# Brushless servo motor for machine axes

**Who and why**
- Our customers build packaging, handling and cutting machines. They drive belts and screws straight from a servo motor.
- They want one that fits the mounts, drives and cables they already use.

**Performance**
- 6.9 N m continuous at stall, 13.6 N m peak, cold or hot; 4,000 rpm; 1.7 kW.
- Drive: 230 V mains (325 V bus), 10 A rms continuous, 25 A peak.
- Load inertia up to 0.01 kg m², at most six times the motor's own.
- Shaft load: 450 N radial at the middle of the shaft end, including a pulley or coupling of up to 5 kg, with 200 N axial either way. Bearing life 10,000 h at full speed.
- The drive may short the phases at full speed with the motor at 0 °C. No lasting loss of torque.

**Must fit**
- Pilot 110 mm, 3 mm high; four 10 mm holes on a 145 mm circle.
- Shaft 19 mm, ending 50 mm from the mounting face, with a 6 mm key to DIN 6885.
- Two MIL-DTL-5015 shell 20 receptacles on top: 20-4 for power, 20-29 for signals.
- Feedback: 2,000 lines with index, differential; three commutation signals; a contact that opens when the winding overheats.
- Phase order U, V, W turns the shaft clockwise, seen from its end (IEC 60034-8).

**Limits**
- 300 mm behind the mounting face; 140 mm square, with receptacles up to 115 mm above the shaft axis.
- 16 kg.

**Environment**
- 0 to 40 °C room, water jets, IP65.

**Volume and shop**
- 2,500 a year.
- We have press, machining, moulding, winding and electronics shops. Regular suppliers cover forgings, castings, profiles, sheet metal, springs, magnets, fasteners, heat treatment and plating.

The designer's answer:

## What the drive leaves to the motor

The drive fixes both ends of the winding. At 10 A rms (14.1 A peak) the hot motor must hold 6.9 N m, so it needs at least 0.49 N m per peak ampere. At 4,000 rpm its voltage must stay under the 325 V bus, which limits the turns. Peak torque at 25 A asks for 0.54 N m per ampere, hot as well as cold, and that is the hardest demand.

## A rotor heavy enough for the load

Neodymium magnets are the obvious choice. With twice the field, the rotor could shrink from 70 to 50 mm at equal length and torque. Its inertia would fall to (50/70)⁴, about a quarter, or 0.00055 kg m², and the load would then be 18 times the motor's inertia.

Ferrite needs the larger rotor, and here that helps. The steel cores give 0.0010 kg m², the magnets 0.0008, and shaft and balance rings 0.0003. The total of 0.0021 makes the ratio 4.8.

Eight arcs, 7 mm thick, lie on each of two cores of 11SMnPb30 steel. At 4,000 rpm a 52 g arc pulls outward with 0.052 × 0.0317 × 419² = 290 N. Eight such arcs put 370 N of hoop tension into 19 mm² of glass band, about 19 MPa. The band leaves 0.7 mm of air to the 72 mm stator bore.

## Eight poles, 24 slots

Four poles would double the flux in the stator's back iron and stretch each coil head over 90° instead of 45°. With eight poles, half of 0.97 mWb crosses 5 × 140 mm of iron at 0.7 T.

Coils round single teeth, with 12 slots, have shorter heads but link only 0.87 of the flux, so they need 15% more turns. I take 24 slots and twelve coils that each span three slots. Six heads lie side by side in an inner tier and six in an outer one, and they end 20 mm from the stack.

Each coil has 27 turns of three 0.8 mm wires, and four coils in series make a phase. The two magnet rows are stepped by 7.5°, half a slot, against cogging; this costs 3% of the flux. So 108 × 0.97 mWb × 0.966 = 0.101 Wb, and 1.5 × 4 × 0.101 = 0.61 N m per peak ampere, cold. Ferrite loses about 0.2% per kelvin, which leaves about 0.51 hot. The flux is an estimate until the first winding is measured.

The 280 sheets of M400-50A are stamped and bonded, and the stack is ground outside. Drawn PPSU liners and wedges insulate the slots, and varnish locks everything.

## A frame that outgrows its stator

Bare laminations clamped between the ends would cool well, but 280 sheet edges would have to keep out water jets. A closed housing is safer. In cast iron, the 3 kg of housing, bells and cover would weigh 8 kg and take the motor to 19 kg, so they are aluminium.

Aluminium grows away from steel: 11.5 × 10⁻⁶ × 112 × 100 K = 0.13 mm. The housing is therefore shrunk over the stack with 0.157 to 0.201 mm of interference, and still grips when hot. That stresses its wall to 0.201/112 × 69,000 = 124 MPa on average, 140 MPa at 0 °C, and more beside the bolt channels, so it is 6061-T6, which yields at 240 MPa. The peak at the channels must be worked out before release. An octagonal extrusion brings the bolt channels with it and needs only sawing, boring, facing and paint.

Four M5 tie bolts run from the rear bell through the housing into the front bell. At 2.2 N m each pulls about 2.2 kN, and friction at the end faces carries 4 × 2,200 × 0.15 × 0.059 = 78 N m, or about 50 N m at 0 °C, against a peak of 13.6 N m.

## Bearings and shaft

The front bearing, a 6205, locates the shaft both ways. A plate clamps its outer ring, which stands 0.15 mm proud of its hub; a collar and a circlip hold the inner ring. Its hub sits inside the ring of coil heads, which shortens the motor.

The rear bearing, a 6204, must float. Between the bearings the frame outgrows the shaft by 11.5 × 10⁻⁶ × 195.5 × 80 K = 0.18 mm. A wave spring preloads it with about 120 N.

The front bearing carries 450 × 237/195.5 = 546 N, or about 570 N with its share of the rotor, plus 320 N of thrust. That is an equivalent load of about 900 N, and (14,000/900)³ million turns last about 15,700 h at full speed.

The shaft is 42CrMo4. Bending at the 19 mm shoulder is 450 × 21/673 = 14 MPa, and peak torque adds 10 MPa of shear. Tripled for keyway and shoulder, they make √(42² + 3 × 30²) = 67 MPa; the steel bears at least 300 MPa in fatigue.

## Castings at the ends

Both bells are A356, cast by gravity in metal dies. The front flange is 18.5 mm thick, and pressure die casting would leave pores there, under the turned seats and threads. The cover is thin, so it is pressure die cast in A380, with walls of 2.5 to 3 mm round the box.

Bearing seats, registers and connector faces are machined; the outside is painted.

## An encoder next to a hot winding

A complete encoder would bring bearings and a coupling of its own. A kit needs neither: a code disc and a ring magnet on one hub, a fork reader screwed to the rear bell, and a board on 15 mm standoffs. The reader must count 2,000 × 4,000/60 = 133 kHz, which its maker has yet to confirm.

The disc has 0.7 mm of room on one side and 0.5 mm on the other. As the frame heats, the reader moves back by about 0.2 mm, and the two gaps change places.

A set screw on the round shaft lets the hub be turned to time the commutation signals, and holds it while a retaining compound sets. I expect the rear bell to reach 112 °C before a thermostat opens, so the reader, socket and connectors are 125 °C grades.

## Wires and water

The three phase leads run the long way round the rear bearing hub. That slack lets the receptacle be soldered outside its tower. Earth goes to its own screw in the rear bell.

Three thermostats in series, one per phase, lie on the rear coil heads and open at 130 °C. Their leads pass a grommet to the board. The harness has a loop so that the cover can come off while it is plugged in.

A lip seal in the pilot, an O-ring on each spigot, a third under the cover and gaskets under both receptacles keep water out. All are FKM for the heat.

## Closing and opening the motor

- **Stator:** wound and varnished, then dropped into the housing at 160 °C until it meets its shoulder.
- **Rotor:** built with the front bell on it, then guided in from the front.
- **Rear end:** the bell goes on with spring and O-ring, the tie bolts are tightened, and the power receptacle is soldered and screwed down.
- **Encoder:** the hub, wet with slow-setting retaining compound, the reader and the board follow. The hub is timed against the winding's voltage before the compound sets, then the cover goes on and the hot-surface sign is stuck to the housing.

Taking out the six cover screws gives access to the encoder.

## Check against the brief

The model that follows doesn't yet give the full peak torque when hot. The buyer's answer on that holds up its release.

- **6.9 N m continuous:** current not yet shown. The estimated flux asks for 13.5 A peak or 9.6 A rms hot, of 10 A, so the flux must be measured before release; temperature to be tested.
- **13.6 N m peak:** missed when hot. The motor gives 15 N m cold but 12.8 N m hot, and falls short once the magnets pass about 70 °C. One more turn per coil adds 4% but takes 11 V of the speed margin. Two would give 0.51 × 29/27 × 25 = 13.7 N m hot, but 293 × 29/27 × 1.04 = 327 V at 0 °C, above the bus. Question to the buyer: is 12.8 N m hot enough, or is the full peak worth dearer neodymium arcs, which lose about half as much per kelvin, on thicker cores and with fewer turns per coil?
- **4,000 rpm, 1.7 kW:** winding voltage is √3 × 0.101 × 4 × 419 = 293 V, or 305 V at 0 °C, of 325 V. The winding's own drop under load has still to be added, and full power at that speed is to be tested.
- **Inertia:** met, 4.8 to 1 of at most 6 to 1.
- **Shaft loads and 10,000 h:** met by calculation, 15,700 h; grease life in the heat to be tested.
- **Shorted phases at 0 °C:** to be tested. Ferrite demagnetises most easily when cold, hence the high-coercivity Y30H-2 grade.
- **Mount, shaft and receptacles:** met: pilot 110 × 3 mm, four 10 mm holes on 145 mm, shaft 19 mm ending at 50 mm with a 6 mm key, inserts 20-4 and 20-29.
- **Feedback signals:** open. The board's line driver and Hall latches aren't in the model yet and must be added.
- **Phase order:** met as wired; confirmed when each motor is timed.
- **Size:** met: 272 of 300 mm long, 127 of 140 mm square, 103 of 115 mm above the axis.
- **Mass:** met on an estimate of 14.1 kg, of 16 kg.
- **2,500 a year:** the shops' hours for 700,000 sheets and 30,000 coils are still to be worked out.
- **IP65:** to be tested.
- **0 to 40 °C room:** to be tested. I expect the frame to reach 100 °C at rated torque, enough to burn at a touch, so the machine builder must guard it and leave room for air. The housing carries a hot-surface sign on top, and the manual must ask for the guard, to which the buyer has yet to agree.

The encoder's temperature margin is also thin, 13 K by estimate, and stays open. If a heat run uses it up, the encoder must move back, for which 28 mm of length is left. With one set screw alone the hub could slip, and the axis could run away. So the hub is also bonded to the shaft with a heat-resistant retaining compound that sets after timing by hand; opening the motor may then cost a new hub, disc and ring magnet.

design.py (build123d, millimetres) builds the pieces and their assembly, and ends with product, the parts list, where each made piece names the folder of its shop programs. Its other words: bodies: what moves as one, the first standing still; joins: how the copies of a body hold; joints: a tree, each at 0 in the pose drawn; flexible: thin and springy; cables: drawn only; order: each copy with the way it comes from, and how far; show: about six seconds of the product at work; stands: false if it is held, hung or bolted down; mounted: what a wall, door or bench holds; in_place: wound, tied or threaded where it sits; yearly: how many are made in a year; spec: the ratings, loads, sizes and flows of such a product; drives: what moves each axis; tools: tool points with their payload; tolerances: datums, sizes and fits that matter, by piece. Part 1 of 2:

FILE: design.py
"""Brushless servo motor, frame 127: 8 poles, 24 slots, 6.9 N m, 4000 rpm, 2000-line encoder.

Pieces are built with z along the shaft and y up. Names that end in _Z are stations along the shaft, from the mounting face.
"""

from math import copysign, cos, radians, sin, tan

from build123d import *


# General
DRAFT = 2
CAST_FILLET = 3
LEAD_IN = 0.5
BREAK = 0.3
GLUE_GAP = 0.05  # on the diameter
M4_CLEAR, M5_CLEAR, M3_CLOSE = 4.5, 5.5, 3.2
PITCH = {2.5: 0.45, 3: 0.5, 4: 0.7, 5: 0.8, 6: 1}
DRILL_POINT = 140
GASKET, GASKET_GAP = 1, 0.8  # as cut and as squeezed

FLANGE, FLANGE_T, FLANGE_R = 127, 18.5, 3.5
AXIS_HEIGHT = FLANGE / 2
FRONT_L = 28
NECK_PAD_W, NECK_FILLET = 82, 1
PILOT_D, PILOT_H = 110, 3
MOUNT_CIRCLE, MOUNT_HOLE = 145, 10
POCKET_D = 104  # room for the coil heads
FRONT_WEB, FRONT_HUB_D = 11, 70
SEAL_BORE, SEAL_D, SEAL_W = 22, 40, 7  # DIN 3760
SEAL_STOP_D, CLIP_ROOM_D, CLIP_ROOM_Z = 36, 46, -5.5

# Bearings, ISO 15
FRONT_BEARING = FRONT_BORE, FRONT_OD, FRONT_W, FRONT_RACE = 25, 52, 15, 33.6  # 6205
REAR_BEARING = REAR_BORE, REAR_OD, REAR_W, REAR_RACE = 20, 47, 14, 28.6  # 6204
BALL_D, BALL_PLAY = 7.94, 0.01
FRONT_BEARING_Z = -24
PLATE_NIP = 0.15  # the outer ring stands proud of its hub, so the plate clamps it
FRONT_HUB_Z = FRONT_BEARING_Z + PLATE_NIP
PLATE_D, PLATE_BORE, PLATE_T, PLATE_CIRCLE = 70, 45, 2, 61
PLATE_THREAD = 9
WAVE_D, WAVE_BORE, WAVE_T, WAVE_GAP, WAVE_PRESS, WAVES = 46.5, 39, 0.6, 3, 0.15, 3  # about 120 N of preload
CLIP_GROOVE_D, CLIP_GROOVE_W, CLIP_T, CLIP_D = 23.9, 1.3, 1.2, 29.5  # DIN 471

# Housing
BODY, BODY_L, BODY_R = 125, 156, 1.5
BODY_Z = -FRONT_L - BODY_L
STATOR_SEAT_D, REAR_SEAT_D = 112, 111
SPIGOT_L = 6  # the spigots end 2 short of the stack, which is built to its length within one sheet
SPIGOT_PLAY = 0.01  # as turned; the stator's shrink fit opens both registers by about 0.07 more
CORD, GROOVE_AT, GROOVE_W, GROOVE_DEPTH = 1.5, 1.5, 2, 1.15  # O-ring grooves of the spigots
TIE_CIRCLE, TIE_L, TIE_THREAD, TIE_SINK_D, TIE_SINK = 122, 200, 12, 9, 9  # tightened to 2.2 N m
TIE_SHANK_D, TIE_ROLLED, TIE_HEAD_D, TIE_HEAD_H, TIE_KEY, TIE_KEY_DEPTH = 4.48, 18, 8.5, 5, 4, 2.8  # head as ISO 4762 M5
CORNER = 22.5
TIE_ANGLES = (CORNER, 180 - CORNER, 180 + CORNER, -CORNER)
SIGN, SIGN_R, SIGN_T = 40, 2, 0.2  # hot-surface sign, on the top flat

# Rear bell, from its back face
REAR_L, REAR_PARTING = 43, 12.5
REAR_Z = BODY_Z - REAR_L
REAR_WEB, REAR_HUB_D, REAR_HUB_H, REAR_FLOOR, REAR_HOLE = 7, 64, 23, 5, 18
FOOT_W, FOOT_L, FOOT_DROP, FOOT_BLEND = 80, 15.5, 63, 2.5
FETTLED, FETTLED_SIDES = 0.2, (0, 45, 135, 180)  # between tower and feet the parting line is linished to a flat band
TOWER_AT, TOWER_L, TOWER_W, TOWER_TOP, TOWER_R = 22, 38, 40, 80, 2.5
TOWER_PORT_L = 32
GROMMET_AT, GROMMET_HOLE, GROMMET_D, GROMMET_LIP = (42.5, 180 + CORNER), 8, 11, 1.5  # the thermostat plug passes the hole
GROMMET_SLIT = 0.2
EARTH_AT = (42, 300)
COVER_THREAD, SOCKET_THREAD, READER_THREAD = 9, 7.5, 7
RIM_CORD, RIM_GROOVE_W, RIM_GROOVE_DEPTH, RIM_GROOVE_R = 2, 2.5, 1.55, 12  # O-ring groove under the cover's rim
RIM_GROOVE_SIDES = (50.5, 52, 55.5, 52, 50.5, 50.5, 50.5, 50.5)  # from the axis; it rises round the cover's pad
REAR_BEARING_Z = REAR_Z + REAR_FLOOR + WAVE_GAP

# Encoder cover, from its seating face
LENGTH = 272
COVER_L = LENGTH + REAR_Z
COVER, COVER_R, COVER_EDGE_R, COVER_DRAFT = 103, 10, 7, 1
COVER_WALL, COVER_CORE_DRAFT = 2.5, 1.5
RIM, RIM_T, RIM_R, RIM_FILLET = 126, 3, 3, 1.5
PAD_W, PAD_TOP, PAD_R, PAD_EDGE_R, PAD_BLEND = 42, 58, 2, 5, 4
PAD_T, PAD_STOCK = 4.5, 0.3
PAD_L = COVER_L - 0.3  # the pad's round ends just short of the back face
PAD_AT = -250 - REAR_Z
COVER_SCREWS = [(57.5, 0), (29, 52.5), (-29, 52.5), (-57.5, 0), (-31, -50.5), (31, -50.5)]  # the lower pair stands wider: the cover fits one way

# Receptacles: MIL-DTL-5015 MS3102, shell 20, thread 1 1/4-18 UNEF
SOCKET_FLANGE, SOCKET_T, SOCKET_R, SOCKET_HOLES, SOCKET_H = 38.1, 3.2, 3.5, 29.4, 22.2
SOCKET_D, SOCKET_ROOT_D, SOCKET_PITCH, SOCKET_TURNS, SOCKET_NECK = 31.75, 30, 25.4 / 18, 9, 7.5
SOCKET_MOUTH, SOCKET_TAIL_D, SOCKET_TAIL, SOCKET_PORT = 27, 28.6, 9, 29.5  # rear barrel of 1 1/8 inch
INSERT_D, INSERT_WAIST_D, INSERT_TOP, PIN_TOP, CUP_L = 24, 22.5, 6, 19, 4
POWER_PIN_D, SIGNAL_PIN_D, POWER_PIN_AT = 2.4, 1.6, 4.5  # contact sizes 12 and 16

# Stator
SLOTS, SHEET, STACK_L, STATOR_BORE = 24, 0.5, 140, 72
# The housing goes over the stack at 160 C. The loosest fit still grips when the frame is so hot that a thermostat opens.
SHRINK_FIT = 0.19
SLOT_ANGLE = 360 / SLOTS
STACK_AT = (BODY_L - STACK_L) / 2
STACK_Z = BODY_Z + STACK_AT
LAMINATIONS = round(STACK_L / SHEET)
TOOTH_W, SLOT_IN, SLOT_OUT, SLOT_MOUTH, SLOT_R, SLOT_TIP_R = 4, 37, 51, 2.4, 1.5, 0.4
NOTCH_W, NOTCH_DEPTH = 3, 0.8  # clocks the sheets in the bonding jig, and the stack in the shrinking jig
LINER_T, WEDGE_T = 0.5, 0.5
LINER_L, FOLD_R = STACK_L + 6, 1.2
WEDGE_H = 1.8  # the wedge is cupped inside the liner's lips: 3 mm of creepage from wire to iron
COIL_SPAN, COILS = 3, SLOTS // 2
INNER_TIER, OUTER_TIER = (39.5, 44.6), (45, 50)  # radii of the coil heads
LEG_OUT, HEAD_FROM, HEAD_TO, HEAD_R = 3.2, 4, 20, 2  # past the stack
PAPER_T, PAPER_W = 0.25, 16.5
# U, V, W turns the shaft clockwise, seen from its end (IEC 60034-8); Hall A, B, C follow each other the same way.
PHASE_STARTS = (270, 210, 150)  # first coils of W, V and U; the next of each phase lies 90 degrees on
THERMOSTAT_L, THERMOSTAT_W, THERMOSTAT_T = 14, 5, 3.5  # one on the first coil of each phase

# Shaft: end 19 x 50 with a DIN 6885 key
SHAFT_D, SHAFT_END_Z = 19, 50
SHOULDER_Z = PILOT_H + 1  # a hub that is pushed home clears pilot and seal
END_THREAD, END_THREAD_L, END_CORE_L, END_CONE_D = 6, 16, 21, 9.6  # centre hole DIN 332-2 M6
KEY_W, KEY_L, KEYWAY_DEPTH = 6, 40, 3.5
KEYWAY_WALL = 0.8  # the keyway is closed at both ends
KEY_Z = SHAFT_END_Z - KEYWAY_WALL - KEY_L / 2
KEY_FIT = 0.02  # keyway P9
COLLAR_D, CORE_BORE, WAIST_D, HUB_SEAT_D, STUB_D = 32, 28, 26, 16, 12
BEARING_FIT, CORE_FIT, HUB_PLAY, SHOULDER_R = 0.01, 0.04, 0.01, 0.4
SHAFT_TAIL_Z, CENTRE_DEPTH = REAR_Z - 12.5, 3

# Rotor
POLES, CORES, CORE_D, MAGNET_T, MAGNET_ARC, MAGNET_GAP, BAND_T = 8, 2, 56, 7, 40, 0.4, 0.3
CORE_L = STACK_L / CORES
ROTOR_D = CORE_D + 2 * MAGNET_T
SKEW = SLOT_ANGLE / CORES  # the two magnet rows are stepped by half a slot, so their cogging cancels to under 1% of rated torque
CORE_ANGLES = [90 + k * (180 + SKEW) for k in range(CORES)]  # of the cores' keys, which lie opposite for balance
CORE_STATIONS = [STACK_Z + k * CORE_L for k in reversed(range(CORES))]
CORE_KEY_L, CORE_KEYWAY_W, CORE_KEYWAY_DEPTH = 63, KEY_W + 0.03, 2.8  # DIN 6885
NIB_W, NIB_H, NIB_L, NIB_RAMP = 2.2, 1.5, 2.5, 25  # nibs at both ends of a core space its magnets within 0.15
NIB_CUT_L, NIB_UNDERCUT, NIB_RELIEF_D = 6, 0.1, 3
NIB_RELIEF_AT = (CORE_D / 2 + NIB_UNDERCUT, (NIB_W + NIB_RELIEF_D) / 2)
RING_D, RING_T = 69, 4  # non-magnetic; a 6 mm hole in a ring's face corrects 26 g mm
COLLAR_Z = STACK_Z + STACK_L + RING_T

# Encoder
HUB_SEAT_Z, HUB_L = REAR_Z - 1, 13  # the hub stops on a shoulder of the shaft, with its disc in the middle of the reader's slot
HUB_Z = HUB_SEAT_Z - HUB_L
HUB_FLANGE_D, HUB_FLANGE_T, HUB_D, HUB_NOSE_D, HUB_SCREW_AT, HUB_SCREW_L = 26, 3.4, 20, 17, 6, 4
DISC_D, DISC_T, POLE_RING_D, POLE_RING_T = 50.6, 0.6, 28, 3
DISC_PLAY = 0.15  # disc and magnet are centred before their glue sets
READER_W, READER_IN, READER_OUT, READER_H = 26.7, 19.5, 40.3, 10.2
READER_GAP, READER_GAP_AT, READER_THROAT = 1.8, 3.7, 26.3
READER_SCREWS, READER_HOLE = [(-10.5, -28.1), (10.5, -28.1)], 2.7  # mounting as HEDT-9040
PIN_PITCH, READER_PINS_AT, READER_PIN_D, READER_PIN_IN = 2.54, -36.5, 0.8, 3.5
READER_PINS = [(PIN_PITCH * k, READER_PINS_AT) for k in range(-2, 3)]
READER_SOCKET, READER_SOCKET_AT = (12.7, 5.1, 3.7), (0, READER_PINS_AT + PIN_PITCH / 2)  # Samtec HLE, 2 x 5; the reader takes the outer row
STANDOFF_L, STANDOFF_AF, STANDOFF_STUD, STANDOFF_CIRCLE, STANDOFF_THREAD = 15, 5.5, 6, 71, 10
BOARD_D, BOARD_T, BOARD_PIN_HOLE = 80, 1.6, 1  # the reader's pins pass through bare holes between the socket's pads
BOARD_Z = REAR_Z - STANDOFF_L
SIGNAL_HEADER, SIGNAL_HEADER_AT = (18.1, 6), (0, 32)  # Harwin Datamate L-Tek, 2 x 7 poles
THERMAL_HEADER, THERMAL_HEADER_AT = (8.1, 4), (28, 3)  # Harwin Datamate L-Tek, 2 poles
HEADER_H, HEADER_WALL, HEADER_END, HEADER_FLOOR, PLUG_H, PLUG_KEY = 5.6, 0.5, 1.3, 1.5, 6.2, 0.75
LUG_D, LUG_T, LUG_L, LUG_BARREL_D, LUG_BARREL_L = 8, 0.8, 13, 4.4, 6
WASHER_D, WASHER_BORE, WASHER_T = 9, 4.3, 0.5  # DIN 137 M4, pressed flat
LEAD_D, LINK_D, THERMAL_D, HARNESS_D = 2.6, 1.8, 1.2, 3.6
THERMAL_RUN = 37.5  # radius of the thermostats' wires
LINK_LIFTS = (7.5, 10, 12.5, 15)  # links of W, V, U and the star point, behind the coil heads
LEAD_RUN, LEAD_LIFTS = 48.5, (12, 15, 18, 21)  # radius and lifts of the leads W, V, U and earth
LEAD_DROP, LEAD_SHORT_DROP = 7, 2  # straight below the cups; U and V turn off sooner, so that W passes under them

ON_BASE = (Align.CENTER, Align.CENTER, Align.MIN)
HANGING = (Align.CENTER, Align.CENTER, Align.MAX)
REARWARD = Rot(0, 180, 0)


def polar(radius, angle):
    return radius * cos(radians(angle)), radius * sin(radians(angle))


def bolt_circle(diameter, angles=(45, 135, 225, 315)):
    return [polar(diameter / 2, a) for a in angles]


MOUNT_HOLES = bolt_circle(MOUNT_CIRCLE)
TIE_BOLTS = bolt_circle(TIE_CIRCLE, TIE_ANGLES)
BODY_HOLES = bolt_circle(TIE_CIRCLE, [CORNER + 45 * k for k in range(8)])
PLATE_SCREWS = bolt_circle(PLATE_CIRCLE)
STANDOFFS = bolt_circle(STANDOFF_CIRCLE)
SOCKET_SCREWS = [(u * SOCKET_HOLES / 2, v * SOCKET_HOLES / 2) for u, v in ((1, 1), (-1, 1), (-1, -1), (1, -1))]
POWER_PINS = [(u * POWER_PIN_AT, v * POWER_PIN_AT) for u, v in ((-1, -1), (1, -1), (1, 1), (-1, 1))]  # contacts C, B, A and D of insert 20-4
SIGNAL_PINS = bolt_circle(18, range(0, 360, 30)) + bolt_circle(8.5, range(18, 360, 72))

# Turned outlines, as (radius, z)
BEARING_SEAT = [(FRONT_OD / 2 + LEAD_IN, FRONT_HUB_Z), (FRONT_OD / 2, FRONT_HUB_Z + LEAD_IN), (FRONT_OD / 2, FRONT_BEARING_Z + FRONT_W),
                (CLIP_ROOM_D / 2, FRONT_BEARING_Z + FRONT_W), (CLIP_ROOM_D / 2, CLIP_ROOM_Z), (SEAL_STOP_D / 2, CLIP_ROOM_Z)]
SEAL_SEAT = [(SEAL_D / 2 + LEAD_IN, PILOT_H), (SEAL_D / 2, PILOT_H - 2 * LEAD_IN), (SEAL_D / 2, PILOT_H - SEAL_W), (SEAL_STOP_D / 2, PILOT_H - SEAL_W)]
FLOATING_SEAT = [(REAR_OD / 2 + LEAD_IN, REAR_HUB_H), (REAR_OD / 2, REAR_HUB_H - LEAD_IN), (REAR_OD / 2, REAR_FLOOR), (REAR_HOLE / 2, REAR_FLOOR)]
HOUSING_BORE = [(STATOR_SEAT_D / 2 + LEAD_IN, BODY_L), (STATOR_SEAT_D / 2, BODY_L - 2 * LEAD_IN), (STATOR_SEAT_D / 2, STACK_AT),
                (REAR_SEAT_D / 2, STACK_AT), (REAR_SEAT_D / 2, 2 * LEAD_IN), (REAR_SEAT_D / 2 + LEAD_IN, 0)]
CORE_END = [(CORE_D / 2 + NIB_H - LEAD_IN, 0), (CORE_D / 2 + NIB_H, LEAD_IN), (CORE_D / 2 + NIB_H, NIB_L), (CORE_D / 2, NIB_L + NIB_H / tan(radians(NIB_RAMP)))]
CORE_OUTSIDE = CORE_END + [(r, CORE_L - z) for r, z in reversed(CORE_END)]

# Steps of the shaft from each end toward the collar, as (diameter, z where it begins)
FRONT_STEPS = [(SHAFT_D, SHAFT_END_Z), (SEAL_BORE, SHOULDER_Z), (FRONT_BORE + BEARING_FIT, CLIP_ROOM_Z), (COLLAR_D, FRONT_BEARING_Z)]
REAR_STEPS = [(STUB_D - HUB_PLAY, SHAFT_TAIL_Z), (HUB_SEAT_D, HUB_SEAT_Z), (REAR_BORE + BEARING_FIT, REAR_BEARING_Z - 1),
              (WAIST_D, REAR_BEARING_Z + REAR_W), (CORE_BORE + CORE_FIT, STACK_Z - RING_T - 1), (COLLAR_D, COLLAR_Z)]
HUB_STEPS = [(HUB_NOSE_D - DISC_PLAY, 0), (HUB_D - DISC_PLAY, POLE_RING_T), (HUB_FLANGE_D, HUB_L - HUB_FLANGE_T)]

# Keyways of the shaft, as (angle, shaft diameter, z of the middle, length)
KEYWAYS = [(90, SHAFT_D, KEY_Z, KEY_L), *[(angle, CORE_BORE, z + CORE_L / 2, CORE_KEY_L) for angle, z in zip(CORE_ANGLES, CORE_STATIONS)]]


def stepped(steps, way, edge=LEAD_IN):
    """Outline of rising steps, each with a chamfer; way is +1 or -1 along z."""
    points = []
    for d, z in steps:
        points += [(points[-1][0], z)] if points else []
        points += [(d / 2 - edge, z), (d / 2, z + way * edge)]
    return points


def half_section(points):
    """Sketch to revolve about z, from (radius, z) or (radius, z, fillet) corners."""
    return Plane.XZ * outline(points)


def outline(points):
    """Sketch from (x, y) or (x, y, fillet) corners."""
    with BuildSketch(mode=Mode.PRIVATE) as sketch:
        with BuildLine():
            Polyline(*[p[:2] for p in points], close=True)
        make_face()
        for x, y, radius in (p for p in points if len(p) == 3):
            fillet(sketch.vertices().sort_by_distance((x, y, 0))[0], radius)
    return sketch.sketch


def octagon(across, corner):
    with BuildSketch(mode=Mode.PRIVATE) as sketch:
        RegularPolygon(across / 2, 8, major_radius=False, rotation=CORNER)
        fillet(sketch.vertices(), corner)
    return sketch.sketch


def annulus(outer, inner):
    with BuildSketch(mode=Mode.PRIVATE) as sketch:
        Circle(outer / 2)
        Circle(inner / 2, mode=Mode.SUBTRACT)
    return sketch.sketch


def lean(length, angle=DRAFT):
    return abs(length) * tan(radians(angle))


def spigot(seat, face, way):
    """Section of a bell's spigot with its O-ring groove."""
    r, root = (seat - SPIGOT_PLAY) / 2, seat / 2 - GROOVE_DEPTH
    corners = [(0, 0), (r, 0), (r, GROOVE_AT), (root, GROOVE_AT), (root, GROOVE_AT + GROOVE_W), (r, GROOVE_AT + GROOVE_W),
               (r, SPIGOT_L - LEAD_IN), (r - LEAD_IN, SPIGOT_L), (0, SPIGOT_L)]
    return half_section([(x, face + way * z) for x, z in corners])


def pocket(mouth, floor, hub_d, hub_top, stock=0):
    """Section of the cast room round a bell's bearing hub; stock lies on the mouth and on the hub."""
    out = copysign(stock, mouth - floor)
    return half_section([(0, mouth + out), (POCKET_D / 2 + lean(stock), mouth + out), (POCKET_D / 2 - lean(mouth - floor), floor, CAST_FILLET),
                         (hub_d / 2 + lean(hub_top - floor), floor, CAST_FILLET), (hub_d / 2 - lean(stock), hub_top + out), (0, hub_top + out)])


def rim_corners(grow=0):
    """Corners of the middle line of the cover's O-ring groove, grown outward."""
    sides = [side + grow for side in RIM_GROOVE_SIDES]
    corners = [Vector(a, b * 2 ** 0.5 - a).rotate(Axis.Z, 45 * k) for k, (a, b) in enumerate(zip(sides, sides[1:] + sides[:1]))]
    return [(p.X, p.Y, RIM_GROOVE_R + grow) for p in corners]


def tapped_hole(d, depth, core_depth=None):
    """A blind thread along -z; the core hole is three pitches deeper unless its depth is given."""
    core, end = (d - PITCH[d]) / 2, -(core_depth or depth + 3 * PITCH[d])
    with BuildPart(mode=Mode.PRIVATE) as hole:
        revolve(half_section([(0, 0), (d / 2, 0), (d / 2, -depth), (core, -depth), (core, end), (0, end - lean(core, 90 - DRILL_POINT / 2))]), Axis.Z)
    return hole.part


def top_face(height, at):
    """Plane on which a receptacle sits."""
    return Plane((0, height, at), x_dir=(1, 0, 0), z_dir=(0, 1, 0))


def keyway_floor(angle, diameter, z):
    """Plane on which a key lies, with x along the shaft."""
    return Plane((*polar(diameter / 2 - KEYWAY_DEPTH, angle), z), x_dir=(0, 0, 1), z_dir=(*polar(1, angle), 0))


def slot_half_width(radius):
    return radius * tan(radians(SLOT_ANGLE / 2)) - TOOTH_W / 2 / cos(radians(SLOT_ANGLE / 2))


def mirrored(side):
    return side + [(x, -y, *r) for x, y, *r in reversed(side)]


def slot_corners():
    """A half-closed stator slot along +x, between parallel teeth."""
    return mirrored([(STATOR_BORE / 2 - 1, SLOT_MOUTH / 2, SLOT_TIP_R), (SLOT_IN, SLOT_MOUTH / 2, SLOT_TIP_R),
                     (SLOT_IN, slot_half_width(SLOT_IN), SLOT_TIP_R), (SLOT_OUT, slot_half_width(SLOT_OUT), SLOT_R)])


def notch_corners():
    """The stacking notch of a lamination, over a tooth."""
    floor, out = STATOR_SEAT_D / 2 - NOTCH_DEPTH, STATOR_SEAT_D / 2 + 1
    return [(side * NOTCH_W / 2, y, SLOT_TIP_R) for side, y in ((1, floor), (1, out), (-1, out), (-1, floor))]


def slot_room(inset):
    """The slot behind the tooth tips, inset from the iron."""
    side = inset / cos(radians(SLOT_ANGLE / 2))
    return outline(mirrored([(x, slot_half_width(x) - side, r - inset) for x, r in ((SLOT_IN + inset, FOLD_R), (SLOT_OUT - inset, SLOT_R))]))


def wedge_section():
    """A cup that lies on the liner's lips and laps both of its legs."""
    with BuildSketch(mode=Mode.PRIVATE) as section:
        add(slot_room(LINER_T))
        add(slot_room(LINER_T + WEDGE_T), mode=Mode.SUBTRACT)
        Rectangle(SLOT_IN + LINER_T + WEDGE_H, SLOT_OUT, align=(Align.MIN, Align.CENTER), mode=Mode.INTERSECT)
    return section.sketch


def plug_section(length, width):
    """The plug for a header of that size; two cut corners key it."""
    with BuildSketch(mode=Mode.PRIVATE) as section:
        Rectangle(length - 2 * HEADER_END, width - 2 * HEADER_WALL)
        chamfer(section.vertices().group_by(Axis.Y)[0], PLUG_KEY)
    return section.sketch


# ---------------------------------------------------------------- frame

def front_bell_skin():
    diagonal, pad = (FLANGE / 2 - lean(FRONT_L)) * 2 ** 0.5, NECK_PAD_W / 2
    upper = [(pad, diagonal - pad, 2 * BODY_R), (diagonal, 0), (diagonal, diagonal), (pad, diagonal)]
    lower = [(0, -diagonal), (diagonal, -diagonal), (diagonal, 0)]
    with BuildPart() as corners:
        for points in (upper, lower):
            extrude(Pos(0, 0, -FRONT_L) * outline(points), FRONT_L - FLANGE_T, taper=DRAFT)
        fillet(corners.edges().group_by(Axis.Z)[-1], NECK_FILLET)
        mirror(about=Plane.YZ)
    with BuildPart() as bell:
        with BuildSketch():
            RectangleRounded(FLANGE, FLANGE, FLANGE_R)
        extrude(amount=FRONT_L, dir=(0, 0, -1))
        draft(bell.faces().filter_by(Plane.XY, reverse=True), Plane.XY, -DRAFT)
        # Behind the flange the corners are cut back to the octagon; the top keeps a square pad.
        add(corners.part, mode=Mode.SUBTRACT)
    return bell.part


def make_front_bell():
    with BuildPart() as bell:
        add(front_bell_skin())
        Cylinder(PILOT_D / 2, PILOT_H, align=ON_BASE)
        chamfer(bell.edges().group_by(Axis.Z)[-1], LEAD_IN)
        revolve(spigot(STATOR_SEAT_D, -FRONT_L, -1), Axis.Z)
        revolve(pocket(-FRONT_L - SPIGOT_L, -FRONT_WEB, FRONT_HUB_D, FRONT_HUB_Z), Axis.Z, mode=Mode.SUBTRACT)
        revolve(half_section([(0, FRONT_HUB_Z), *BEARING_SEAT, *reversed(SEAL_SEAT), (0, PILOT_H)]), Axis.Z, mode=Mode.SUBTRACT)
        with Locations(*MOUNT_HOLES):
            Hole(MOUNT_HOLE / 2)
        with Locations((0, 0, -FRONT_L)), Locations(*TIE_BOLTS):
            add(REARWARD * tapped_hole(5, TIE_THREAD), mode=Mode.SUBTRACT)
        with Locations((0, 0, FRONT_HUB_Z)), Locations(*PLATE_SCREWS):
            add(REARWARD * tapped_hole(4, PLATE_THREAD), mode=Mode.SUBTRACT)
    return bell.part


def make_housing():
    with BuildPart() as housing:
        extrude(octagon(BODY, BODY_R), BODY_L)
        with Locations(*BODY_HOLES):
            Hole(M5_CLEAR / 2)
        revolve(half_section([(0, BODY_L), *HOUSING_BORE, (0, 0)]), Axis.Z, mode=Mode.SUBTRACT)
    return housing.part


def rear_bell_skin(stock=0):
    """The outside as cast; stock lies on both end faces and on the tower."""
    parting = Plane.XY.offset(REAR_PARTING)
    back, front = TOWER_AT - TOWER_L / 2, TOWER_AT + TOWER_L / 2
    flank = [(TOWER_W / 2 - lean(back - REAR_PARTING), back, TOWER_R), (TOWER_W / 2, REAR_PARTING), (TOWER_W / 2 - lean(front - REAR_PARTING), front, TOWER_R)]
    with BuildPart() as bell:
        with BuildSketch(parting), Locations((0, -FOOT_DROP / 2)):
            RectangleRounded(FOOT_W, FOOT_DROP, TOWER_R)
        extrude(amount=FOOT_L, taper=DRAFT)
        fillet(bell.edges().group_by(Axis.Z)[-1], BODY_R)
        extrude(parting * octagon(FLANGE, TOWER_R), REAR_L - REAR_PARTING + stock, taper=DRAFT)
        fillet(bell.edges(Select.NEW).filter_by(lambda e: e.center().Z > REAR_PARTING + 1 and e.center().Y > 2 * FOOT_BLEND - FLANGE / 2), FOOT_BLEND)
        extrude(parting.rotated((0, 180, 0)) * octagon(FLANGE, TOWER_R), REAR_PARTING + stock, taper=DRAFT)
        extrude(half_section(flank + [(-x, *rest) for x, *rest in reversed(flank)]), TOWER_TOP + stock, dir=(0, 1, 0))
        root = bell.edges().filter_by_position(Axis.Y, BODY / 2 - 1, FLANGE / 2 + 1).filter_by_position(Axis.X, -TOWER_W / 2, TOWER_W / 2)
        fillet(root.filter_by_position(Axis.Z, back - 1, front + 1), BODY_R)
    return bell.part


def make_rear_bell():
    with BuildPart() as bell:
        add(rear_bell_skin())
        with Locations(*[Rot(0, 0, angle) * Pos(FLANGE / 2, 0, REAR_PARTING) for angle in FETTLED_SIDES]):
            Box(2 * FETTLED, FLANGE / 2, 2 * REAR_PARTING, mode=Mode.SUBTRACT)
        revolve(spigot(REAR_SEAT_D, REAR_L, 1), Axis.Z)
        revolve(pocket(REAR_L + SPIGOT_L, REAR_WEB, REAR_HUB_D, REAR_HUB_H), Axis.Z, mode=Mode.SUBTRACT)
        revolve(half_section([(0, REAR_HUB_H), *FLOATING_SEAT, (REAR_HOLE / 2, 0), (0, 0)]), Axis.Z, mode=Mode.SUBTRACT)
        with Locations(top_face(TOWER_TOP, TOWER_AT)):
            Cylinder(SOCKET_PORT / 2, TOWER_PORT_L, align=HANGING, mode=Mode.SUBTRACT)
            with Locations(*SOCKET_SCREWS):
                add(tapped_hole(3, SOCKET_THREAD), mode=Mode.SUBTRACT)
        with Locations(*TIE_BOLTS):
            Hole(M5_CLEAR / 2)
            Cylinder(TIE_SINK_D / 2, TIE_SINK, align=ON_BASE, mode=Mode.SUBTRACT)
        with BuildSketch():
            add(outline(rim_corners(RIM_GROOVE_W / 2)))
            add(outline(rim_corners(-RIM_GROOVE_W / 2)), mode=Mode.SUBTRACT)
        extrude(amount=RIM_GROOVE_DEPTH, mode=Mode.SUBTRACT)
        with Locations(*COVER_SCREWS):
            add(REARWARD * tapped_hole(4, COVER_THREAD), mode=Mode.SUBTRACT)
        with Locations(*READER_SCREWS):
            add(REARWARD * tapped_hole(2.5, READER_THREAD), mode=Mode.SUBTRACT)
        for d, places in ((3, STANDOFFS), (4, [polar(*EARTH_AT)]), (GROMMET_HOLE, [polar(*GROMMET_AT)])):
            with Locations(*places):
                Cylinder(d / 2, REAR_WEB + 1, align=ON_BASE, mode=Mode.SUBTRACT)
    return bell.part


def cover_skin():
    """The outside of the cover as cast, with stock and draft on the receptacle's pad."""
    rim_back, depth, top = Pos(0, 0, -RIM_T) * REARWARD, COVER_L - RIM_T, PAD_TOP + PAD_STOCK
    with BuildPart() as pad:
        side = outline([(0, -RIM_T), (top + lean(depth, COVER_DRAFT), -RIM_T), (top, -PAD_L, PAD_EDGE_R), (0, -PAD_L)])
        extrude(Plane.YZ * side, PAD_W / 2, both=True)
        draft(pad.faces().filter_by(Axis.X), Plane(rim_back), COVER_DRAFT)
        fillet(pad.edges().filter_by(lambda e: abs(e.center().X) > 1 and e.center().Y > 1 and e.center().Z < -RIM_T - 1), PAD_R)
    with BuildPart() as cover:
        extrude(rim_back * octagon(COVER, COVER_R), depth, taper=COVER_DRAFT)
        fillet(cover.edges().group_by(Axis.Z)[0], COVER_EDGE_R)
        add(pad.part)
        fillet([cover.edges().sort_by_distance((way * PAD_W / 2, COVER / 2, PAD_AT))[0] for way in (1, -1)], PAD_BLEND)
        extrude(REARWARD * octagon(RIM, RIM_R), RIM_T, taper=DRAFT)
        fillet(cover.faces().filter_by(Plane.XY).sort_by(Axis.Z)[-2].inner_wires()[0].edges(), RIM_FILLET)
    return cover.part


def cover_room():
    """The inside of the cover, with a channel that cores the pad."""
    with BuildPart() as channel:
        with BuildSketch(Plane(REARWARD)):
            RectangleRounded(PAD_W - 2 * COVER_WALL, PAD_TOP - PAD_T, PAD_R, align=(Align.CENTER, Align.MIN))
        extrude(amount=COVER_L - COVER_WALL, taper=COVER_CORE_DRAFT)
        fillet(channel.edges().group_by(Axis.Z)[0], 0.8)
    with BuildPart() as room:
        extrude(REARWARD * octagon(COVER - 2 * COVER_WALL, COVER_R - COVER_WALL), COVER_L - COVER_WALL, taper=COVER_CORE_DRAFT)
        fillet(room.edges().group_by(Axis.Z)[0], COVER_EDGE_R - COVER_WALL)
        add(channel.part)
    return room.part


def make_encoder_cover():
    with BuildPart() as cover:
        add(cover_skin())
        add(cover_room(), mode=Mode.SUBTRACT)
        with Locations((0, PAD_TOP, -RIM_T)):
            Box(COVER, RIM / 2, COVER_L, align=(Align.CENTER, Align.MIN, Align.MAX), mode=Mode.SUBTRACT)
        with Locations(*COVER_SCREWS):
            Cylinder(M4_CLEAR / 2, RIM_T, align=HANGING, mode=Mode.SUBTRACT)
        with Locations(top_face(PAD_TOP, PAD_AT)):
            Cylinder(SOCKET_PORT / 2, 2 * PAD_T, align=HANGING, mode=Mode.SUBTRACT)
            with Locations(*SOCKET_SCREWS):
                Cylinder(3 / 2, 2 * PAD_T, align=HANGING, mode=Mode.SUBTRACT)
    return cover.part


def make_receptacle_gasket():
    with BuildPart() as gasket:
        with BuildSketch():
            RectangleRounded(SOCKET_FLANGE, SOCKET_FLANGE, SOCKET_R)
        extrude(amount=GASKET)
        Hole(SOCKET_PORT / 2)
        with Locations(*SOCKET_SCREWS):
            Hole(M3_CLOSE / 2)
    return gasket.part


def make_tie_bolt():
    shank, run_out = TIE_SHANK_D / 2, TIE_ROLLED - TIE_L
    with BuildPart() as bolt:
        revolve(half_section([(0, -TIE_L), (5 / 2, -TIE_L), (5 / 2, run_out), (shank, run_out), (shank, 0, BREAK), (TIE_HEAD_D / 2, 0),
                              (TIE_HEAD_D / 2, TIE_HEAD_H), (0, TIE_HEAD_H)]), Axis.Z)
        chamfer(bolt.edges().group_by(Axis.Z)[-1], LEAD_IN)
        with BuildSketch(Plane.XY.offset(TIE_HEAD_H)):
            RegularPolygon(TIE_KEY / 2, 6, major_radius=False)
        extrude(amount=-TIE_KEY_DEPTH, mode=Mode.SUBTRACT)
    return bolt.part


def make_bearing_plate():
    with BuildPart() as plate:
        extrude(annulus(PLATE_D, PLATE_BORE), PLATE_T)
        with Locations(*PLATE_SCREWS):
            Hole(M4_CLEAR / 2)
    return plate.part


def make_hot_surface_sign():
    with BuildPart() as sign:
        with BuildSketch() as triangle:
            RegularPolygon(SIGN / 3 ** 0.5, 3, rotation=90)
            fillet(triangle.vertices(), SIGN_R)
        extrude(amount=SIGN_T)
    return sign.part


# ---------------------------------------------------------------- stator

def make_stator_lamination():
    with BuildPart() as lamination:
        with BuildSketch():
            add(annulus(STATOR_SEAT_D + SHRINK_FIT, STATOR_BORE))
            slot = outline(slot_corners())
            with PolarLocations(0, SLOTS, SLOT_ANGLE / 2):
                add(slot, mode=Mode.SUBTRACT)
            add(outline(notch_corners()), mode=Mode.SUBTRACT)
        extrude(amount=SHEET)
    return lamination.part


def make_slot_liner():
    with BuildPart() as liner:
        with BuildSketch():
            add(slot_room(0))
            add(slot_room(LINER_T), mode=Mode.SUBTRACT)
            with Locations((SLOT_IN, 0)):  # the lips lie under the tooth tips, up to the slot's mouth
                Rectangle(4 * LINER_T, SLOT_MOUTH, mode=Mode.SUBTRACT)
        extrude(amount=LINER_L / 2, both=True)
    return liner.part


def make_slot_wedge():
    with BuildPart() as wedge:
        extrude(wedge_section(), LINER_L / 2, both=True)
    return wedge.part


def coil(tier):
    """27 turns of three 0.8 wires as one bundle: two sides in their slots, two heads in their tier."""
    inner, outer = tier
    half_span = COIL_SPAN * SLOT_ANGLE / 2
    sweep_angle = 2 * half_span + 0.75 * SLOT_ANGLE
    neck_in, neck_out = inner + LEAD_IN, outer - LEAD_IN
    with BuildSketch() as side:
        add(slot_room(LINER_T))
        add(wedge_section(), mode=Mode.SUBTRACT)
    with BuildPart() as bundle:
        for angle in (-half_span, half_span):
            extrude(Rot(0, 0, angle) * side.sketch, STACK_L / 2 + LEG_OUT, both=True)
            with BuildSketch(Plane.XY.rotated((0, 0, angle))), Locations(((neck_in + neck_out) / 2, 0)):
                RectangleRounded(neck_out - neck_in, 2 * (slot_half_width(neck_in) - LINER_T), 1)
            extrude(amount=STACK_L / 2 + HEAD_FROM + HEAD_R, both=True)
        with BuildSketch(Plane.XZ.rotated((0, 0, -sweep_angle / 2))):
            with Locations(*[((inner + outer) / 2, way * (STACK_L + HEAD_FROM + HEAD_TO) / 2) for way in (1, -1)]):
                RectangleRounded(outer - inner, HEAD_TO - HEAD_FROM, HEAD_R)
        revolve(axis=Axis.Z, revolution_arc=sweep_angle)
    return bundle.part


def make_inner_stator_coil():
    return coil(INNER_TIER)


def make_outer_stator_coil():
    return coil(OUTER_TIER)


def make_paper(tier):
    """Insulation round one tier of coil heads."""
    with BuildPart() as paper:
        bore = 2 * tier[1] + GLUE_GAP
        extrude(annulus(bore + 2 * PAPER_T, bore), PAPER_W)
    return paper.part


def make_thermostat():
    with BuildPart() as thermostat:
        with BuildSketch():
            RectangleRounded(THERMOSTAT_W, THERMOSTAT_L, 1)
        extrude(amount=-THERMOSTAT_T)
    return thermostat.part


# ---------------------------------------------------------------- rotor

def make_shaft():
    with BuildPart() as shaft:
        ends = [[(*p, SHOULDER_R) if k % 3 == 2 else p for k, p in enumerate(stepped(steps, way))] for steps, way in ((REAR_STEPS, 1), (FRONT_STEPS, -1))]
        revolve(half_section([(0, SHAFT_TAIL_Z + CENTRE_DEPTH), (lean(CENTRE_DEPTH, 30), SHAFT_TAIL_Z), *ends[0], *reversed(ends[1]),
                              (END_CONE_D / 2, SHAFT_END_Z), (0, SHAFT_END_Z - lean(END_CONE_D / 2, 60))]), Axis.Z)
        with Locations((0, 0, SHAFT_END_Z)):
            add(tapped_hole(END_THREAD, END_THREAD_L, END_CORE_L), mode=Mode.SUBTRACT)
        extrude(Pos(0, 0, FRONT_BEARING_Z + FRONT_W) * annulus(COLLAR_D, CLIP_GROOVE_D), CLIP_GROOVE_W, mode=Mode.SUBTRACT)
        for *place, length in KEYWAYS:
            with BuildSketch(keyway_floor(*place)):
                SlotOverall(length - KEY_FIT, KEY_W - KEY_FIT)
            extrude(amount=KEY_W, mode=Mode.SUBTRACT)
    return shaft.part


def make_key(length):
    with BuildPart() as key:
        with BuildSketch():
            SlotOverall(length, KEY_W)
        extrude(amount=KEY_W)
        chamfer(key.edges().group_by(Axis.Z)[0] + key.edges().group_by(Axis.Z)[-1], BREAK)
    return key.part


def make_rotor_core():
    """The keyway lies along +x, under the middle of a pole."""
    nib_angle = 180 / POLES
    with BuildPart() as core:
        revolve(half_section([(0, 0), *CORE_OUTSIDE, (0, CORE_L)]), Axis.Z)
        Hole(CORE_BORE / 2)
        chamfer(core.edges().filter_by(GeomType.CIRCLE).group_by(SortBy.RADIUS)[0], LEAD_IN)
        Box(CORE_BORE / 2 + CORE_KEYWAY_DEPTH, CORE_KEYWAY_W, CORE_L, align=(Align.MIN, Align.CENTER, Align.MIN), mode=Mode.SUBTRACT)
        # Both collars are cut away but for a nib between each two poles; reliefs clear the magnets' corners.
        with BuildSketch(Plane.XY, Plane.XY.offset(CORE_L - NIB_CUT_L)):
            add(annulus(ROTOR_D, CORE_D - 2 * NIB_UNDERCUT))
            with PolarLocations(NIB_RELIEF_AT[0] + NIB_H, POLES, nib_angle):
                Rectangle(MAGNET_T, NIB_W, mode=Mode.SUBTRACT)
                with GridLocations(0, 2 * NIB_RELIEF_AT[1], 1, 2):
                    SlotCenterToCenter(2 * NIB_H, NIB_RELIEF_D)
        extrude(amount=NIB_CUT_L, mode=Mode.SUBTRACT)
    return core.part


def make_rotor_magnet():
    with BuildPart() as magnet:
        with BuildSketch(Plane.XZ.rotated((0, 0, -MAGNET_ARC / 2))), Locations((ROTOR_D / 2, CORE_L / 2)):
            Rectangle(MAGNET_T - GLUE_GAP / 2, CORE_L - MAGNET_GAP, align=(Align.MAX, Align.CENTER))
        revolve(axis=Axis.Z, revolution_arc=MAGNET_ARC)
    return magnet.part


def make_balance_ring():
    with BuildPart() as ring:
        extrude(annulus(RING_D, CORE_BORE), RING_T)
        chamfer(ring.edges().filter_by(GeomType.CIRCLE), LEAD_IN)
    return ring.part


def make_rotor_band():
    with BuildPart() as band:
        extrude(annulus(ROTOR_D + 2 * BAND_T, ROTOR_D + GLUE_GAP), STACK_L / 2 - MAGNET_GAP, both=True)
    return band.part


# ---------------------------------------------------------------- encoder

def make_encoder_hub():
    with BuildPart() as hub:
        revolve(half_section([(STUB_D / 2, 0), *stepped(HUB_STEPS, 1, BREAK), (HUB_FLANGE_D / 2, HUB_L), (STUB_D / 2, HUB_L)]), Axis.Z)
        rounds = hub.edges().filter_by(GeomType.CIRCLE)
        chamfer([*rounds.group_by(Axis.Z)[-1], rounds.group_by(Axis.Z)[0].sort_by(SortBy.RADIUS)[0]], LEAD_IN)
        with Locations(top_face(0, HUB_SCREW_AT)):
            Cylinder(3 / 2, HUB_D, align=ON_BASE, mode=Mode.SUBTRACT)
    return hub.part


def make_code_disc():
    with BuildPart() as disc:
        extrude(annulus(DISC_D, HUB_D), DISC_T)
    return disc.part


def make_commutation_magnet():
    with BuildPart() as ring:
        extrude(annulus(POLE_RING_D, HUB_NOSE_D), POLE_RING_T)
    return ring.part


def make_encoder_reader():
    with BuildPart() as reader:
        with BuildSketch(), Locations((0, -(READER_IN + READER_OUT) / 2)):
            RectangleRounded(READER_W, READER_OUT - READER_IN, 1)
        extrude(amount=-READER_H)
        with Locations((0, 0, -READER_GAP_AT)):
            Cylinder(READER_THROAT, READER_GAP, align=HANGING, mode=Mode.SUBTRACT)
        with Locations(*READER_SCREWS):
            Hole(READER_HOLE / 2)
        with Locations(*READER_PINS):
            Cylinder(READER_PIN_D / 2, STANDOFF_L + BOARD_T + READER_PIN_IN, align=HANGING)
    return reader.part


def make_reader_socket():
    with BuildPart() as socket:
        Box(*READER_SOCKET, align=ON_BASE)
        with GridLocations(PIN_PITCH, PIN_PITCH, len(READER_PINS), 2):
            Hole(READER_PIN_D / 2)
    return socket.part


def make_encoder_board():
    with BuildPart() as board:
        with BuildSketch():
            Circle(BOARD_D / 2)
        extrude(amount=BOARD_T)
        with Locations(*STANDOFFS):
            Hole(M3_CLOSE / 2)
        with Locations(READER_SOCKET_AT), GridLocations(PIN_PITCH, PIN_PITCH, len(READER_PINS), 2):
            Hole(BOARD_PIN_HOLE / 2)
    return board.part


def make_standoff():
    with BuildPart() as standoff:
        with BuildSketch():
            RegularPolygon(STANDOFF_AF / 2, 6, major_radius=False)
        extrude(amount=STANDOFF_L)
        Cylinder(3 / 2, STANDOFF_STUD, align=HANGING)
        with Locations((0, 0, STANDOFF_L)):
            Cylinder(3 / 2, STANDOFF_THREAD, align=HANGING, mode=Mode.SUBTRACT)
    return standoff.part


def make_header(length, width):
    with BuildPart() as header:
        Box(length, width, HEADER_H, align=ON_BASE)
        extrude(Pos(0, 0, HEADER_FLOOR) * plug_section(length, width), HEADER_H, mode=Mode.SUBTRACT)
    return header.part


def make_plug(length, width):
    with BuildPart() as plug:
        extrude(plug_section(length, width), PLUG_H)
    return plug.part


# ---------------------------------------------------------------- receptacles

def make_receptacle_shell():
    root, crest = SOCKET_ROOT_D / 2, SOCKET_D / 2
    thread = [(r, SOCKET_NECK + (turn + part) * SOCKET_PITCH) for turn in range(SOCKET_TURNS)
              for r, part in ((root, 0), (crest, 0.35), (crest, 0.45), (root, 0.8))]
    with BuildPart() as shell:
        with BuildSketch():
            RectangleRounded(SOCKET_FLANGE, SOCKET_FLANGE, SOCKET_R)
            Circle(INSERT_WAIST_D / 2, mode=Mode.SUBTRACT)
        extrude(amount=SOCKET_T)
        with Locations(*SOCKET_SCREWS):
            Hole(M3_CLOSE / 2)
        revolve(half_section([(INSERT_D / 2, SOCKET_T), (root, SOCKET_T), *thread, (root, SOCKET_H - LEAD_IN), (root - LEAD_IN, SOCKET_H),
                              (SOCKET_MOUTH / 2, SOCKET_H), (SOCKET_MOUTH / 2, INSERT_TOP), (INSERT_D / 2, INSERT_TOP)]), Axis.Z)
        extrude(annulus(SOCKET_TAIL_D, INSERT_D), -SOCKET_TAIL)
        with Locations((0, SOCKET_MOUTH / 2, INSERT_TOP)):  # polarising key
            Box(2, 2, PIN_TOP + 2 - INSERT_TOP, align=ON_BASE)
    return shell.part


def make_insert(pins, pin_d):
    with BuildPart() as insert:
        with BuildSketch(Plane.XY.offset(-SOCKET_TAIL)):
            Circle(INSERT_D / 2)
            with Locations(*pins):
                Circle(pin_d / 2, mode=Mode.SUBTRACT)
        extrude(amount=SOCKET_TAIL + INSERT_TOP)
        extrude(annulus(SOCKET_D, INSERT_WAIST_D), SOCKET_T, mode=Mode.SUBTRACT)
    return insert.part


def make_contact(d):
    with BuildPart() as contact:
        cup = d / 2 + LEAD_IN
        revolve(half_section([(0, PIN_TOP), (d / 2, PIN_TOP, d / 3), (d / 2, INSERT_TOP + 1), (cup, INSERT_TOP), (d / 2, INSERT_TOP),
                              (d / 2, -SOCKET_TAIL), (cup, -SOCKET_TAIL), (cup, -SOCKET_TAIL - CUP_L), (0, -SOCKET_TAIL - CUP_L)]), Axis.Z)
    return contact.part


# ---------------------------------------------------------------- standard parts

def make_inner_ring(bore, outside, width, race):
    with BuildPart() as ring:
        extrude(annulus(race, bore), width)
        chamfer(ring.edges().filter_by(GeomType.CIRCLE).group_by(SortBy.RADIUS)[0], LEAD_IN)
        with Locations((0, 0, width / 2)):
            Torus((bore + outside) / 4, BALL_D / 2 + BALL_PLAY, mode=Mode.SUBTRACT)
    return ring.part


def make_outer_ring(bore, outside, width, race):
    with BuildPart() as ring:
        extrude(annulus(outside, race + 2 * BREAK), width)
        chamfer(ring.edges().filter_by(GeomType.CIRCLE).group_by(SortBy.RADIUS)[-1], LEAD_IN)
        with Locations((0, 0, width / 2)):
            Torus((bore + outside) / 4, BALL_D / 2)
    return ring.part


def make_wave_spring():
    swing = (WAVE_GAP + 2 * WAVE_PRESS - WAVE_T) / 2
    rims = [Edge.make_spline([(*polar(d / 2, a), (WAVE_GAP - WAVE_T) / 2 + swing * cos(radians(WAVES * a))) for a in range(0, 360, 10)], periodic=True)
            for d in (WAVE_BORE, WAVE_D)]
    with BuildPart() as spring:
        add(Solid.extrude(Face.make_surface_from_curves(*rims), (0, 0, WAVE_T)))
    return spring.part


def make_circlip():
    with BuildPart() as clip:
        with BuildSketch():
            Circle(CLIP_D / 2)
            with Locations((CLIP_D / 2 - 1, 3), (CLIP_D / 2 - 1, -3)):
                Circle(2.2)
                Circle(1, mode=Mode.SUBTRACT)
            Circle(CLIP_GROOVE_D / 2, mode=Mode.SUBTRACT)
            Rectangle(CLIP_D, 2, align=(Align.MIN, Align.CENTER), mode=Mode.SUBTRACT)
        extrude(amount=CLIP_T)
    return clip.part


def make_shaft_seal():
    lip, rim = SEAL_BORE / 2, SEAL_D / 2 + 0.1
    with BuildPart() as seal:
        revolve(half_section([(rim - LEAD_IN, 0), (rim, 1), (rim, SEAL_W), (lip + 0.5, SEAL_W), (lip + 1, SEAL_W - 2), (lip, 2.3), (lip, 1.8),
                              (lip + 1, 1), (lip + 3, 1), (lip + 3, SEAL_W - 2), (rim - 2, SEAL_W - 2), (rim - 2, 0)]), Axis.Z)
    return seal.part


def make_o_ring(seat):
    with BuildPart() as ring:
        Torus((seat - CORD) / 2, CORD / 2)
    return ring.part


def make_cover_o_ring():
    """As it lies in its groove."""
    with BuildPart() as ring:
        track = outline(rim_corners()).wire()
        with BuildSketch(Plane(track @ 0, z_dir=track % 0)):
            Circle(RIM_CORD / 2)
        sweep(path=track)
    return ring.part


def make_grommet():
    with BuildPart() as grommet:
        bore, neck, tip = THERMAL_D, GROMMET_HOLE / 2, REAR_WEB + GROMMET_LIP
        revolve(half_section([(bore, -GROMMET_LIP), (GROMMET_D / 2, -GROMMET_LIP), (GROMMET_D / 2, 0), (neck, 0), (neck, REAR_WEB),
                              (neck + LEAD_IN, REAR_WEB), (neck - LEAD_IN, tip), (bore, tip)]), Axis.Z)
        Box(GROMMET_D, GROMMET_SLIT, 2 * tip, align=(Align.MIN, Align.CENTER, Align.CENTER), mode=Mode.SUBTRACT)
    return grommet.part


def make_earth_terminal():
    with BuildPart() as lug:
        with BuildSketch():
            Circle(LUG_D / 2)
            Rectangle(LUG_L, LUG_D / 2, align=(Align.MIN, Align.CENTER))
        extrude(amount=LUG_T)
        Hole(WASHER_BORE / 2)
        extrude(Plane.YZ.offset(LUG_L) * Pos(0, LUG_BARREL_D / 2 + 0.1) * annulus(LUG_BARREL_D, LEAD_D), -LUG_BARREL_L)
    return lug.part


def make_spring_washer():
    with BuildPart() as washer:
        extrude(annulus(WASHER_D, WASHER_BORE), WASHER_T)
    return washer.part


def make_cap_screw(d, length):
    """ISO 4762."""
    with BuildPart() as screw:
        Cylinder((1.5 * d + 1) / 2, d, align=ON_BASE)
        Cylinder(d / 2, length, align=HANGING)
        chamfer(screw.edges().group_by(Axis.Z)[-1], d / 10)
        chamfer(screw.edges().group_by(Axis.Z)[0], 0.12 * d)
        with BuildSketch(Plane.XY.offset(d)):
            RegularPolygon((d - 1) / 2, 6, major_radius=False)
        extrude(amount=-0.55 * d, mode=Mode.SUBTRACT)
    return screw.part


def make_pan_screw(d, length):
    """ISO 7045."""
    head_d, head_h = {2.5: (5, 2.1), 3: (5.6, 2.4)}[d]
    with BuildPart() as screw:
        Cylinder(head_d / 2, head_h, align=ON_BASE)
        Cylinder(d / 2, length, align=HANGING)
        fillet(screw.edges().group_by(Axis.Z)[-1], 0.55 * head_h)
        chamfer(screw.edges().group_by(Axis.Z)[0], 0.12 * d)
        with BuildSketch(Plane.XY.offset(head_h)):
            Rectangle(0.9 * d, d / 5)
            Rectangle(d / 5, 0.9 * d)
        extrude(amount=-0.6 * head_h, mode=Mode.SUBTRACT)
    return screw.part


def make_set_screw():
    """ISO 4026, M3."""
    with BuildPart() as screw:
        Cylinder(3 / 2, HUB_SCREW_L, align=HANGING)
        chamfer(screw.edges().group_by(Axis.Z)[0], BREAK)
        with BuildSketch():
            RegularPolygon(1.5 / 2, 6, major_radius=False)
        extrude(amount=-1.5, mode=Mode.SUBTRACT)
    return screw.part


# ---------------------------------------------------------------- places

MOTOR = Plane((0, 0, AXIS_HEIGHT), x_dir=(0, 1, 0), z_dir=(1, 0, 0)).location
STACK_MID_Z = STACK_Z + STACK_L / 2
REAR_HEADS_Z = STACK_Z - HEAD_TO


def at(z, x=0, y=0):
    return MOTOR * Pos(x, y, z)


POWER_SEAT = at(REAR_Z) * top_face(TOWER_TOP + GASKET_GAP, TOWER_AT).location
SIGNAL_SEAT = at(REAR_Z) * top_face(PAD_TOP + GASKET_GAP, PAD_AT).location
BOARD_TOP = at(BOARD_Z - BOARD_T) * REARWARD
EARTH_SEAT = at(REAR_Z + REAR_WEB, *polar(*EARTH_AT)) * Rot(0, 0, EARTH_AT[1] - 100)
THERMOSTAT_SEATS = [at(REAR_HEADS_Z) * Rot(0, 0, angle) * Pos(sum(OUTER_TIER) / 2, 0) for angle in PHASE_STARTS]
SLOT_PLACES = [at(STACK_MID_Z) * Rot(0, 0, (k + 0.5) * SLOT_ANGLE) for k in range(SLOTS)]
COIL_PLACES = [at(STACK_MID_Z) * Rot(0, 0, k * 360 / COILS) for k in range(COILS)]

CORE_PLACES = [at(z) * Rot(0, 0, angle) for z, angle in zip(CORE_STATIONS, CORE_ANGLES)]
KEY_PLACES = [MOTOR * keyway_floor(*place).location for *place, _ in KEYWAYS]
PAPER_PLACES = [at(REAR_HEADS_Z), at(STACK_Z + STACK_L + HEAD_TO - PAPER_W)]
SQUEEZE = (GASKET + GASKET_GAP) / 2

if __name__ == "__main__":
    lamination, liner, wedge = make_stator_lamination(), make_slot_liner(), make_slot_wedge()
    inner_coil, outer_coil = make_inner_stator_coil(), make_outer_stator_coil()
    phase_paper, head_wrap, thermostat = make_paper(INNER_TIER), make_paper(OUTER_TIER), make_thermostat()
    core, core_key, magnet, balance_ring = make_rotor_core(), make_key(CORE_KEY_L), make_rotor_magnet(), make_balance_ring()
    shell, shell_gasket, standoff = make_receptacle_shell(), make_receptacle_gasket(), make_standoff()
    power_contact, signal_contact = make_contact(POWER_PIN_D), make_contact(SIGNAL_PIN_D)
    tie_bolt, m4_screw, m3_screw, reader_screw = make_tie_bolt(), make_cap_screw(4, 10), make_pan_screw(3, 10), make_pan_screw(2.5, 16)
    assembly = Compound(children=[
        at(BODY_Z) * make_housing(),  # Housing
        at(BODY_Z) * top_face(BODY / 2, BODY_L / 2).location * make_hot_surface_sign(),  # Hot-surface sign
        at(0) * make_front_bell(),  # Front bell
        at(REAR_Z) * make_rear_bell(),  # Rear bell
        at(REAR_Z) * make_encoder_cover(),  # Encoder cover
        at(REAR_Z + RIM_CORD / 2) * make_cover_o_ring(),  # Cover O-ring
        *[at(REAR_Z - RIM_T, *p) * REARWARD * m4_screw for p in COVER_SCREWS],  # Cover screw, thread lock
        *[at(REAR_Z + TIE_SINK, *p) * REARWARD * tie_bolt for p in TIE_BOLTS],  # Tie bolt
        at(-FRONT_L - GROOVE_AT - GROOVE_W / 2) * make_o_ring(STATOR_SEAT_D),  # Front O-ring
        at(BODY_Z + GROOVE_AT + GROOVE_W / 2) * make_o_ring(REAR_SEAT_D),  # Rear O-ring
        *[at(STACK_Z + k * SHEET) * lamination for k in range(LAMINATIONS)],  # Stator lamination
        *[place * liner for place in SLOT_PLACES],  # Slot liner
        *[place * wedge for place in SLOT_PLACES],  # Slot wedge
        *[place * inner_coil for place in COIL_PLACES[0::2]],  # Inner stator coil
        *[place * outer_coil for place in COIL_PLACES[1::2]],  # Outer stator coil
        *[place * phase_paper for place in PAPER_PLACES],  # Phase paper
        *[place * head_wrap for place in PAPER_PLACES],  # Head wrap
        *[seat * thermostat for seat in THERMOSTAT_SEATS],  # Thermostat
        at(0) * make_shaft(),  # Shaft
        KEY_PLACES[0] * make_key(KEY_L),  # Key
        *[place * core_key for place in KEY_PLACES[1:]],  # Core key
        *[place * core for place in CORE_PLACES],  # Rotor core
        *[place * Rot(0, 0, k * 360 / POLES) * magnet for place in CORE_PLACES for k in range(POLES)],  # Rotor magnet
        *[at(z - RING_T) * balance_ring for z in (COLLAR_Z, STACK_Z)],  # Balance ring
        at(STACK_MID_Z) * make_rotor_band(),  # Rotor band
        at(FRONT_BEARING_Z) * make_inner_ring(*FRONT_BEARING),  # Front bearing inner
        at(FRONT_BEARING_Z) * make_outer_ring(*FRONT_BEARING),  # Front bearing outer
        at(FRONT_BEARING_Z - PLATE_T) * make_bearing_plate(),  # Bearing plate
        *[at(FRONT_BEARING_Z - PLATE_T, *p) * REARWARD * m4_screw for p in PLATE_SCREWS],  # Plate screw, thread lock
        at(FRONT_BEARING_Z + FRONT_W) * make_circlip(),  # Circlip
        at(PILOT_H - SEAL_W) * make_shaft_seal(),  # Shaft seal
        at(REAR_BEARING_Z) * make_inner_ring(*REAR_BEARING),  # Rear bearing inner
        at(REAR_BEARING_Z) * make_outer_ring(*REAR_BEARING),  # Rear bearing outer
        at(REAR_Z + REAR_FLOOR) * make_wave_spring(),  # Wave spring
        at(HUB_Z) * make_encoder_hub(),  # Encoder hub
        at(HUB_Z) * top_face((STUB_D - HUB_PLAY) / 2 + HUB_SCREW_L, HUB_SCREW_AT).location * make_set_screw(),  # Set screw, thread lock
        at(HUB_Z + HUB_L - HUB_FLANGE_T - DISC_T) * make_code_disc(),  # Code disc
        at(HUB_Z) * make_commutation_magnet(),  # Commutation magnet
        at(REAR_Z) * make_encoder_reader(),  # Encoder reader
        *[at(REAR_Z - READER_H, *p) * REARWARD * reader_screw for p in READER_SCREWS],  # Reader screw, thread lock
        *[at(REAR_Z, *p) * REARWARD * standoff for p in STANDOFFS],  # Standoff, thread lock
        at(BOARD_Z) * REARWARD * make_encoder_board(),  # Encoder board
        *[BOARD_TOP * Pos(*p) * m3_screw for p in STANDOFFS],  # Board screw, thread lock
        BOARD_TOP * Pos(*READER_SOCKET_AT) * make_reader_socket(),  # Reader socket
        BOARD_TOP * Pos(*SIGNAL_HEADER_AT) * make_header(*SIGNAL_HEADER),  # Signal header
        BOARD_TOP * Pos(*SIGNAL_HEADER_AT, HEADER_FLOOR) * make_plug(*SIGNAL_HEADER),  # Signal plug
        BOARD_TOP * Pos(*THERMAL_HEADER_AT) * make_header(*THERMAL_HEADER),  # Thermostat header
        BOARD_TOP * Pos(*THERMAL_HEADER_AT, HEADER_FLOOR) * make_plug(*THERMAL_HEADER),  # Thermostat plug
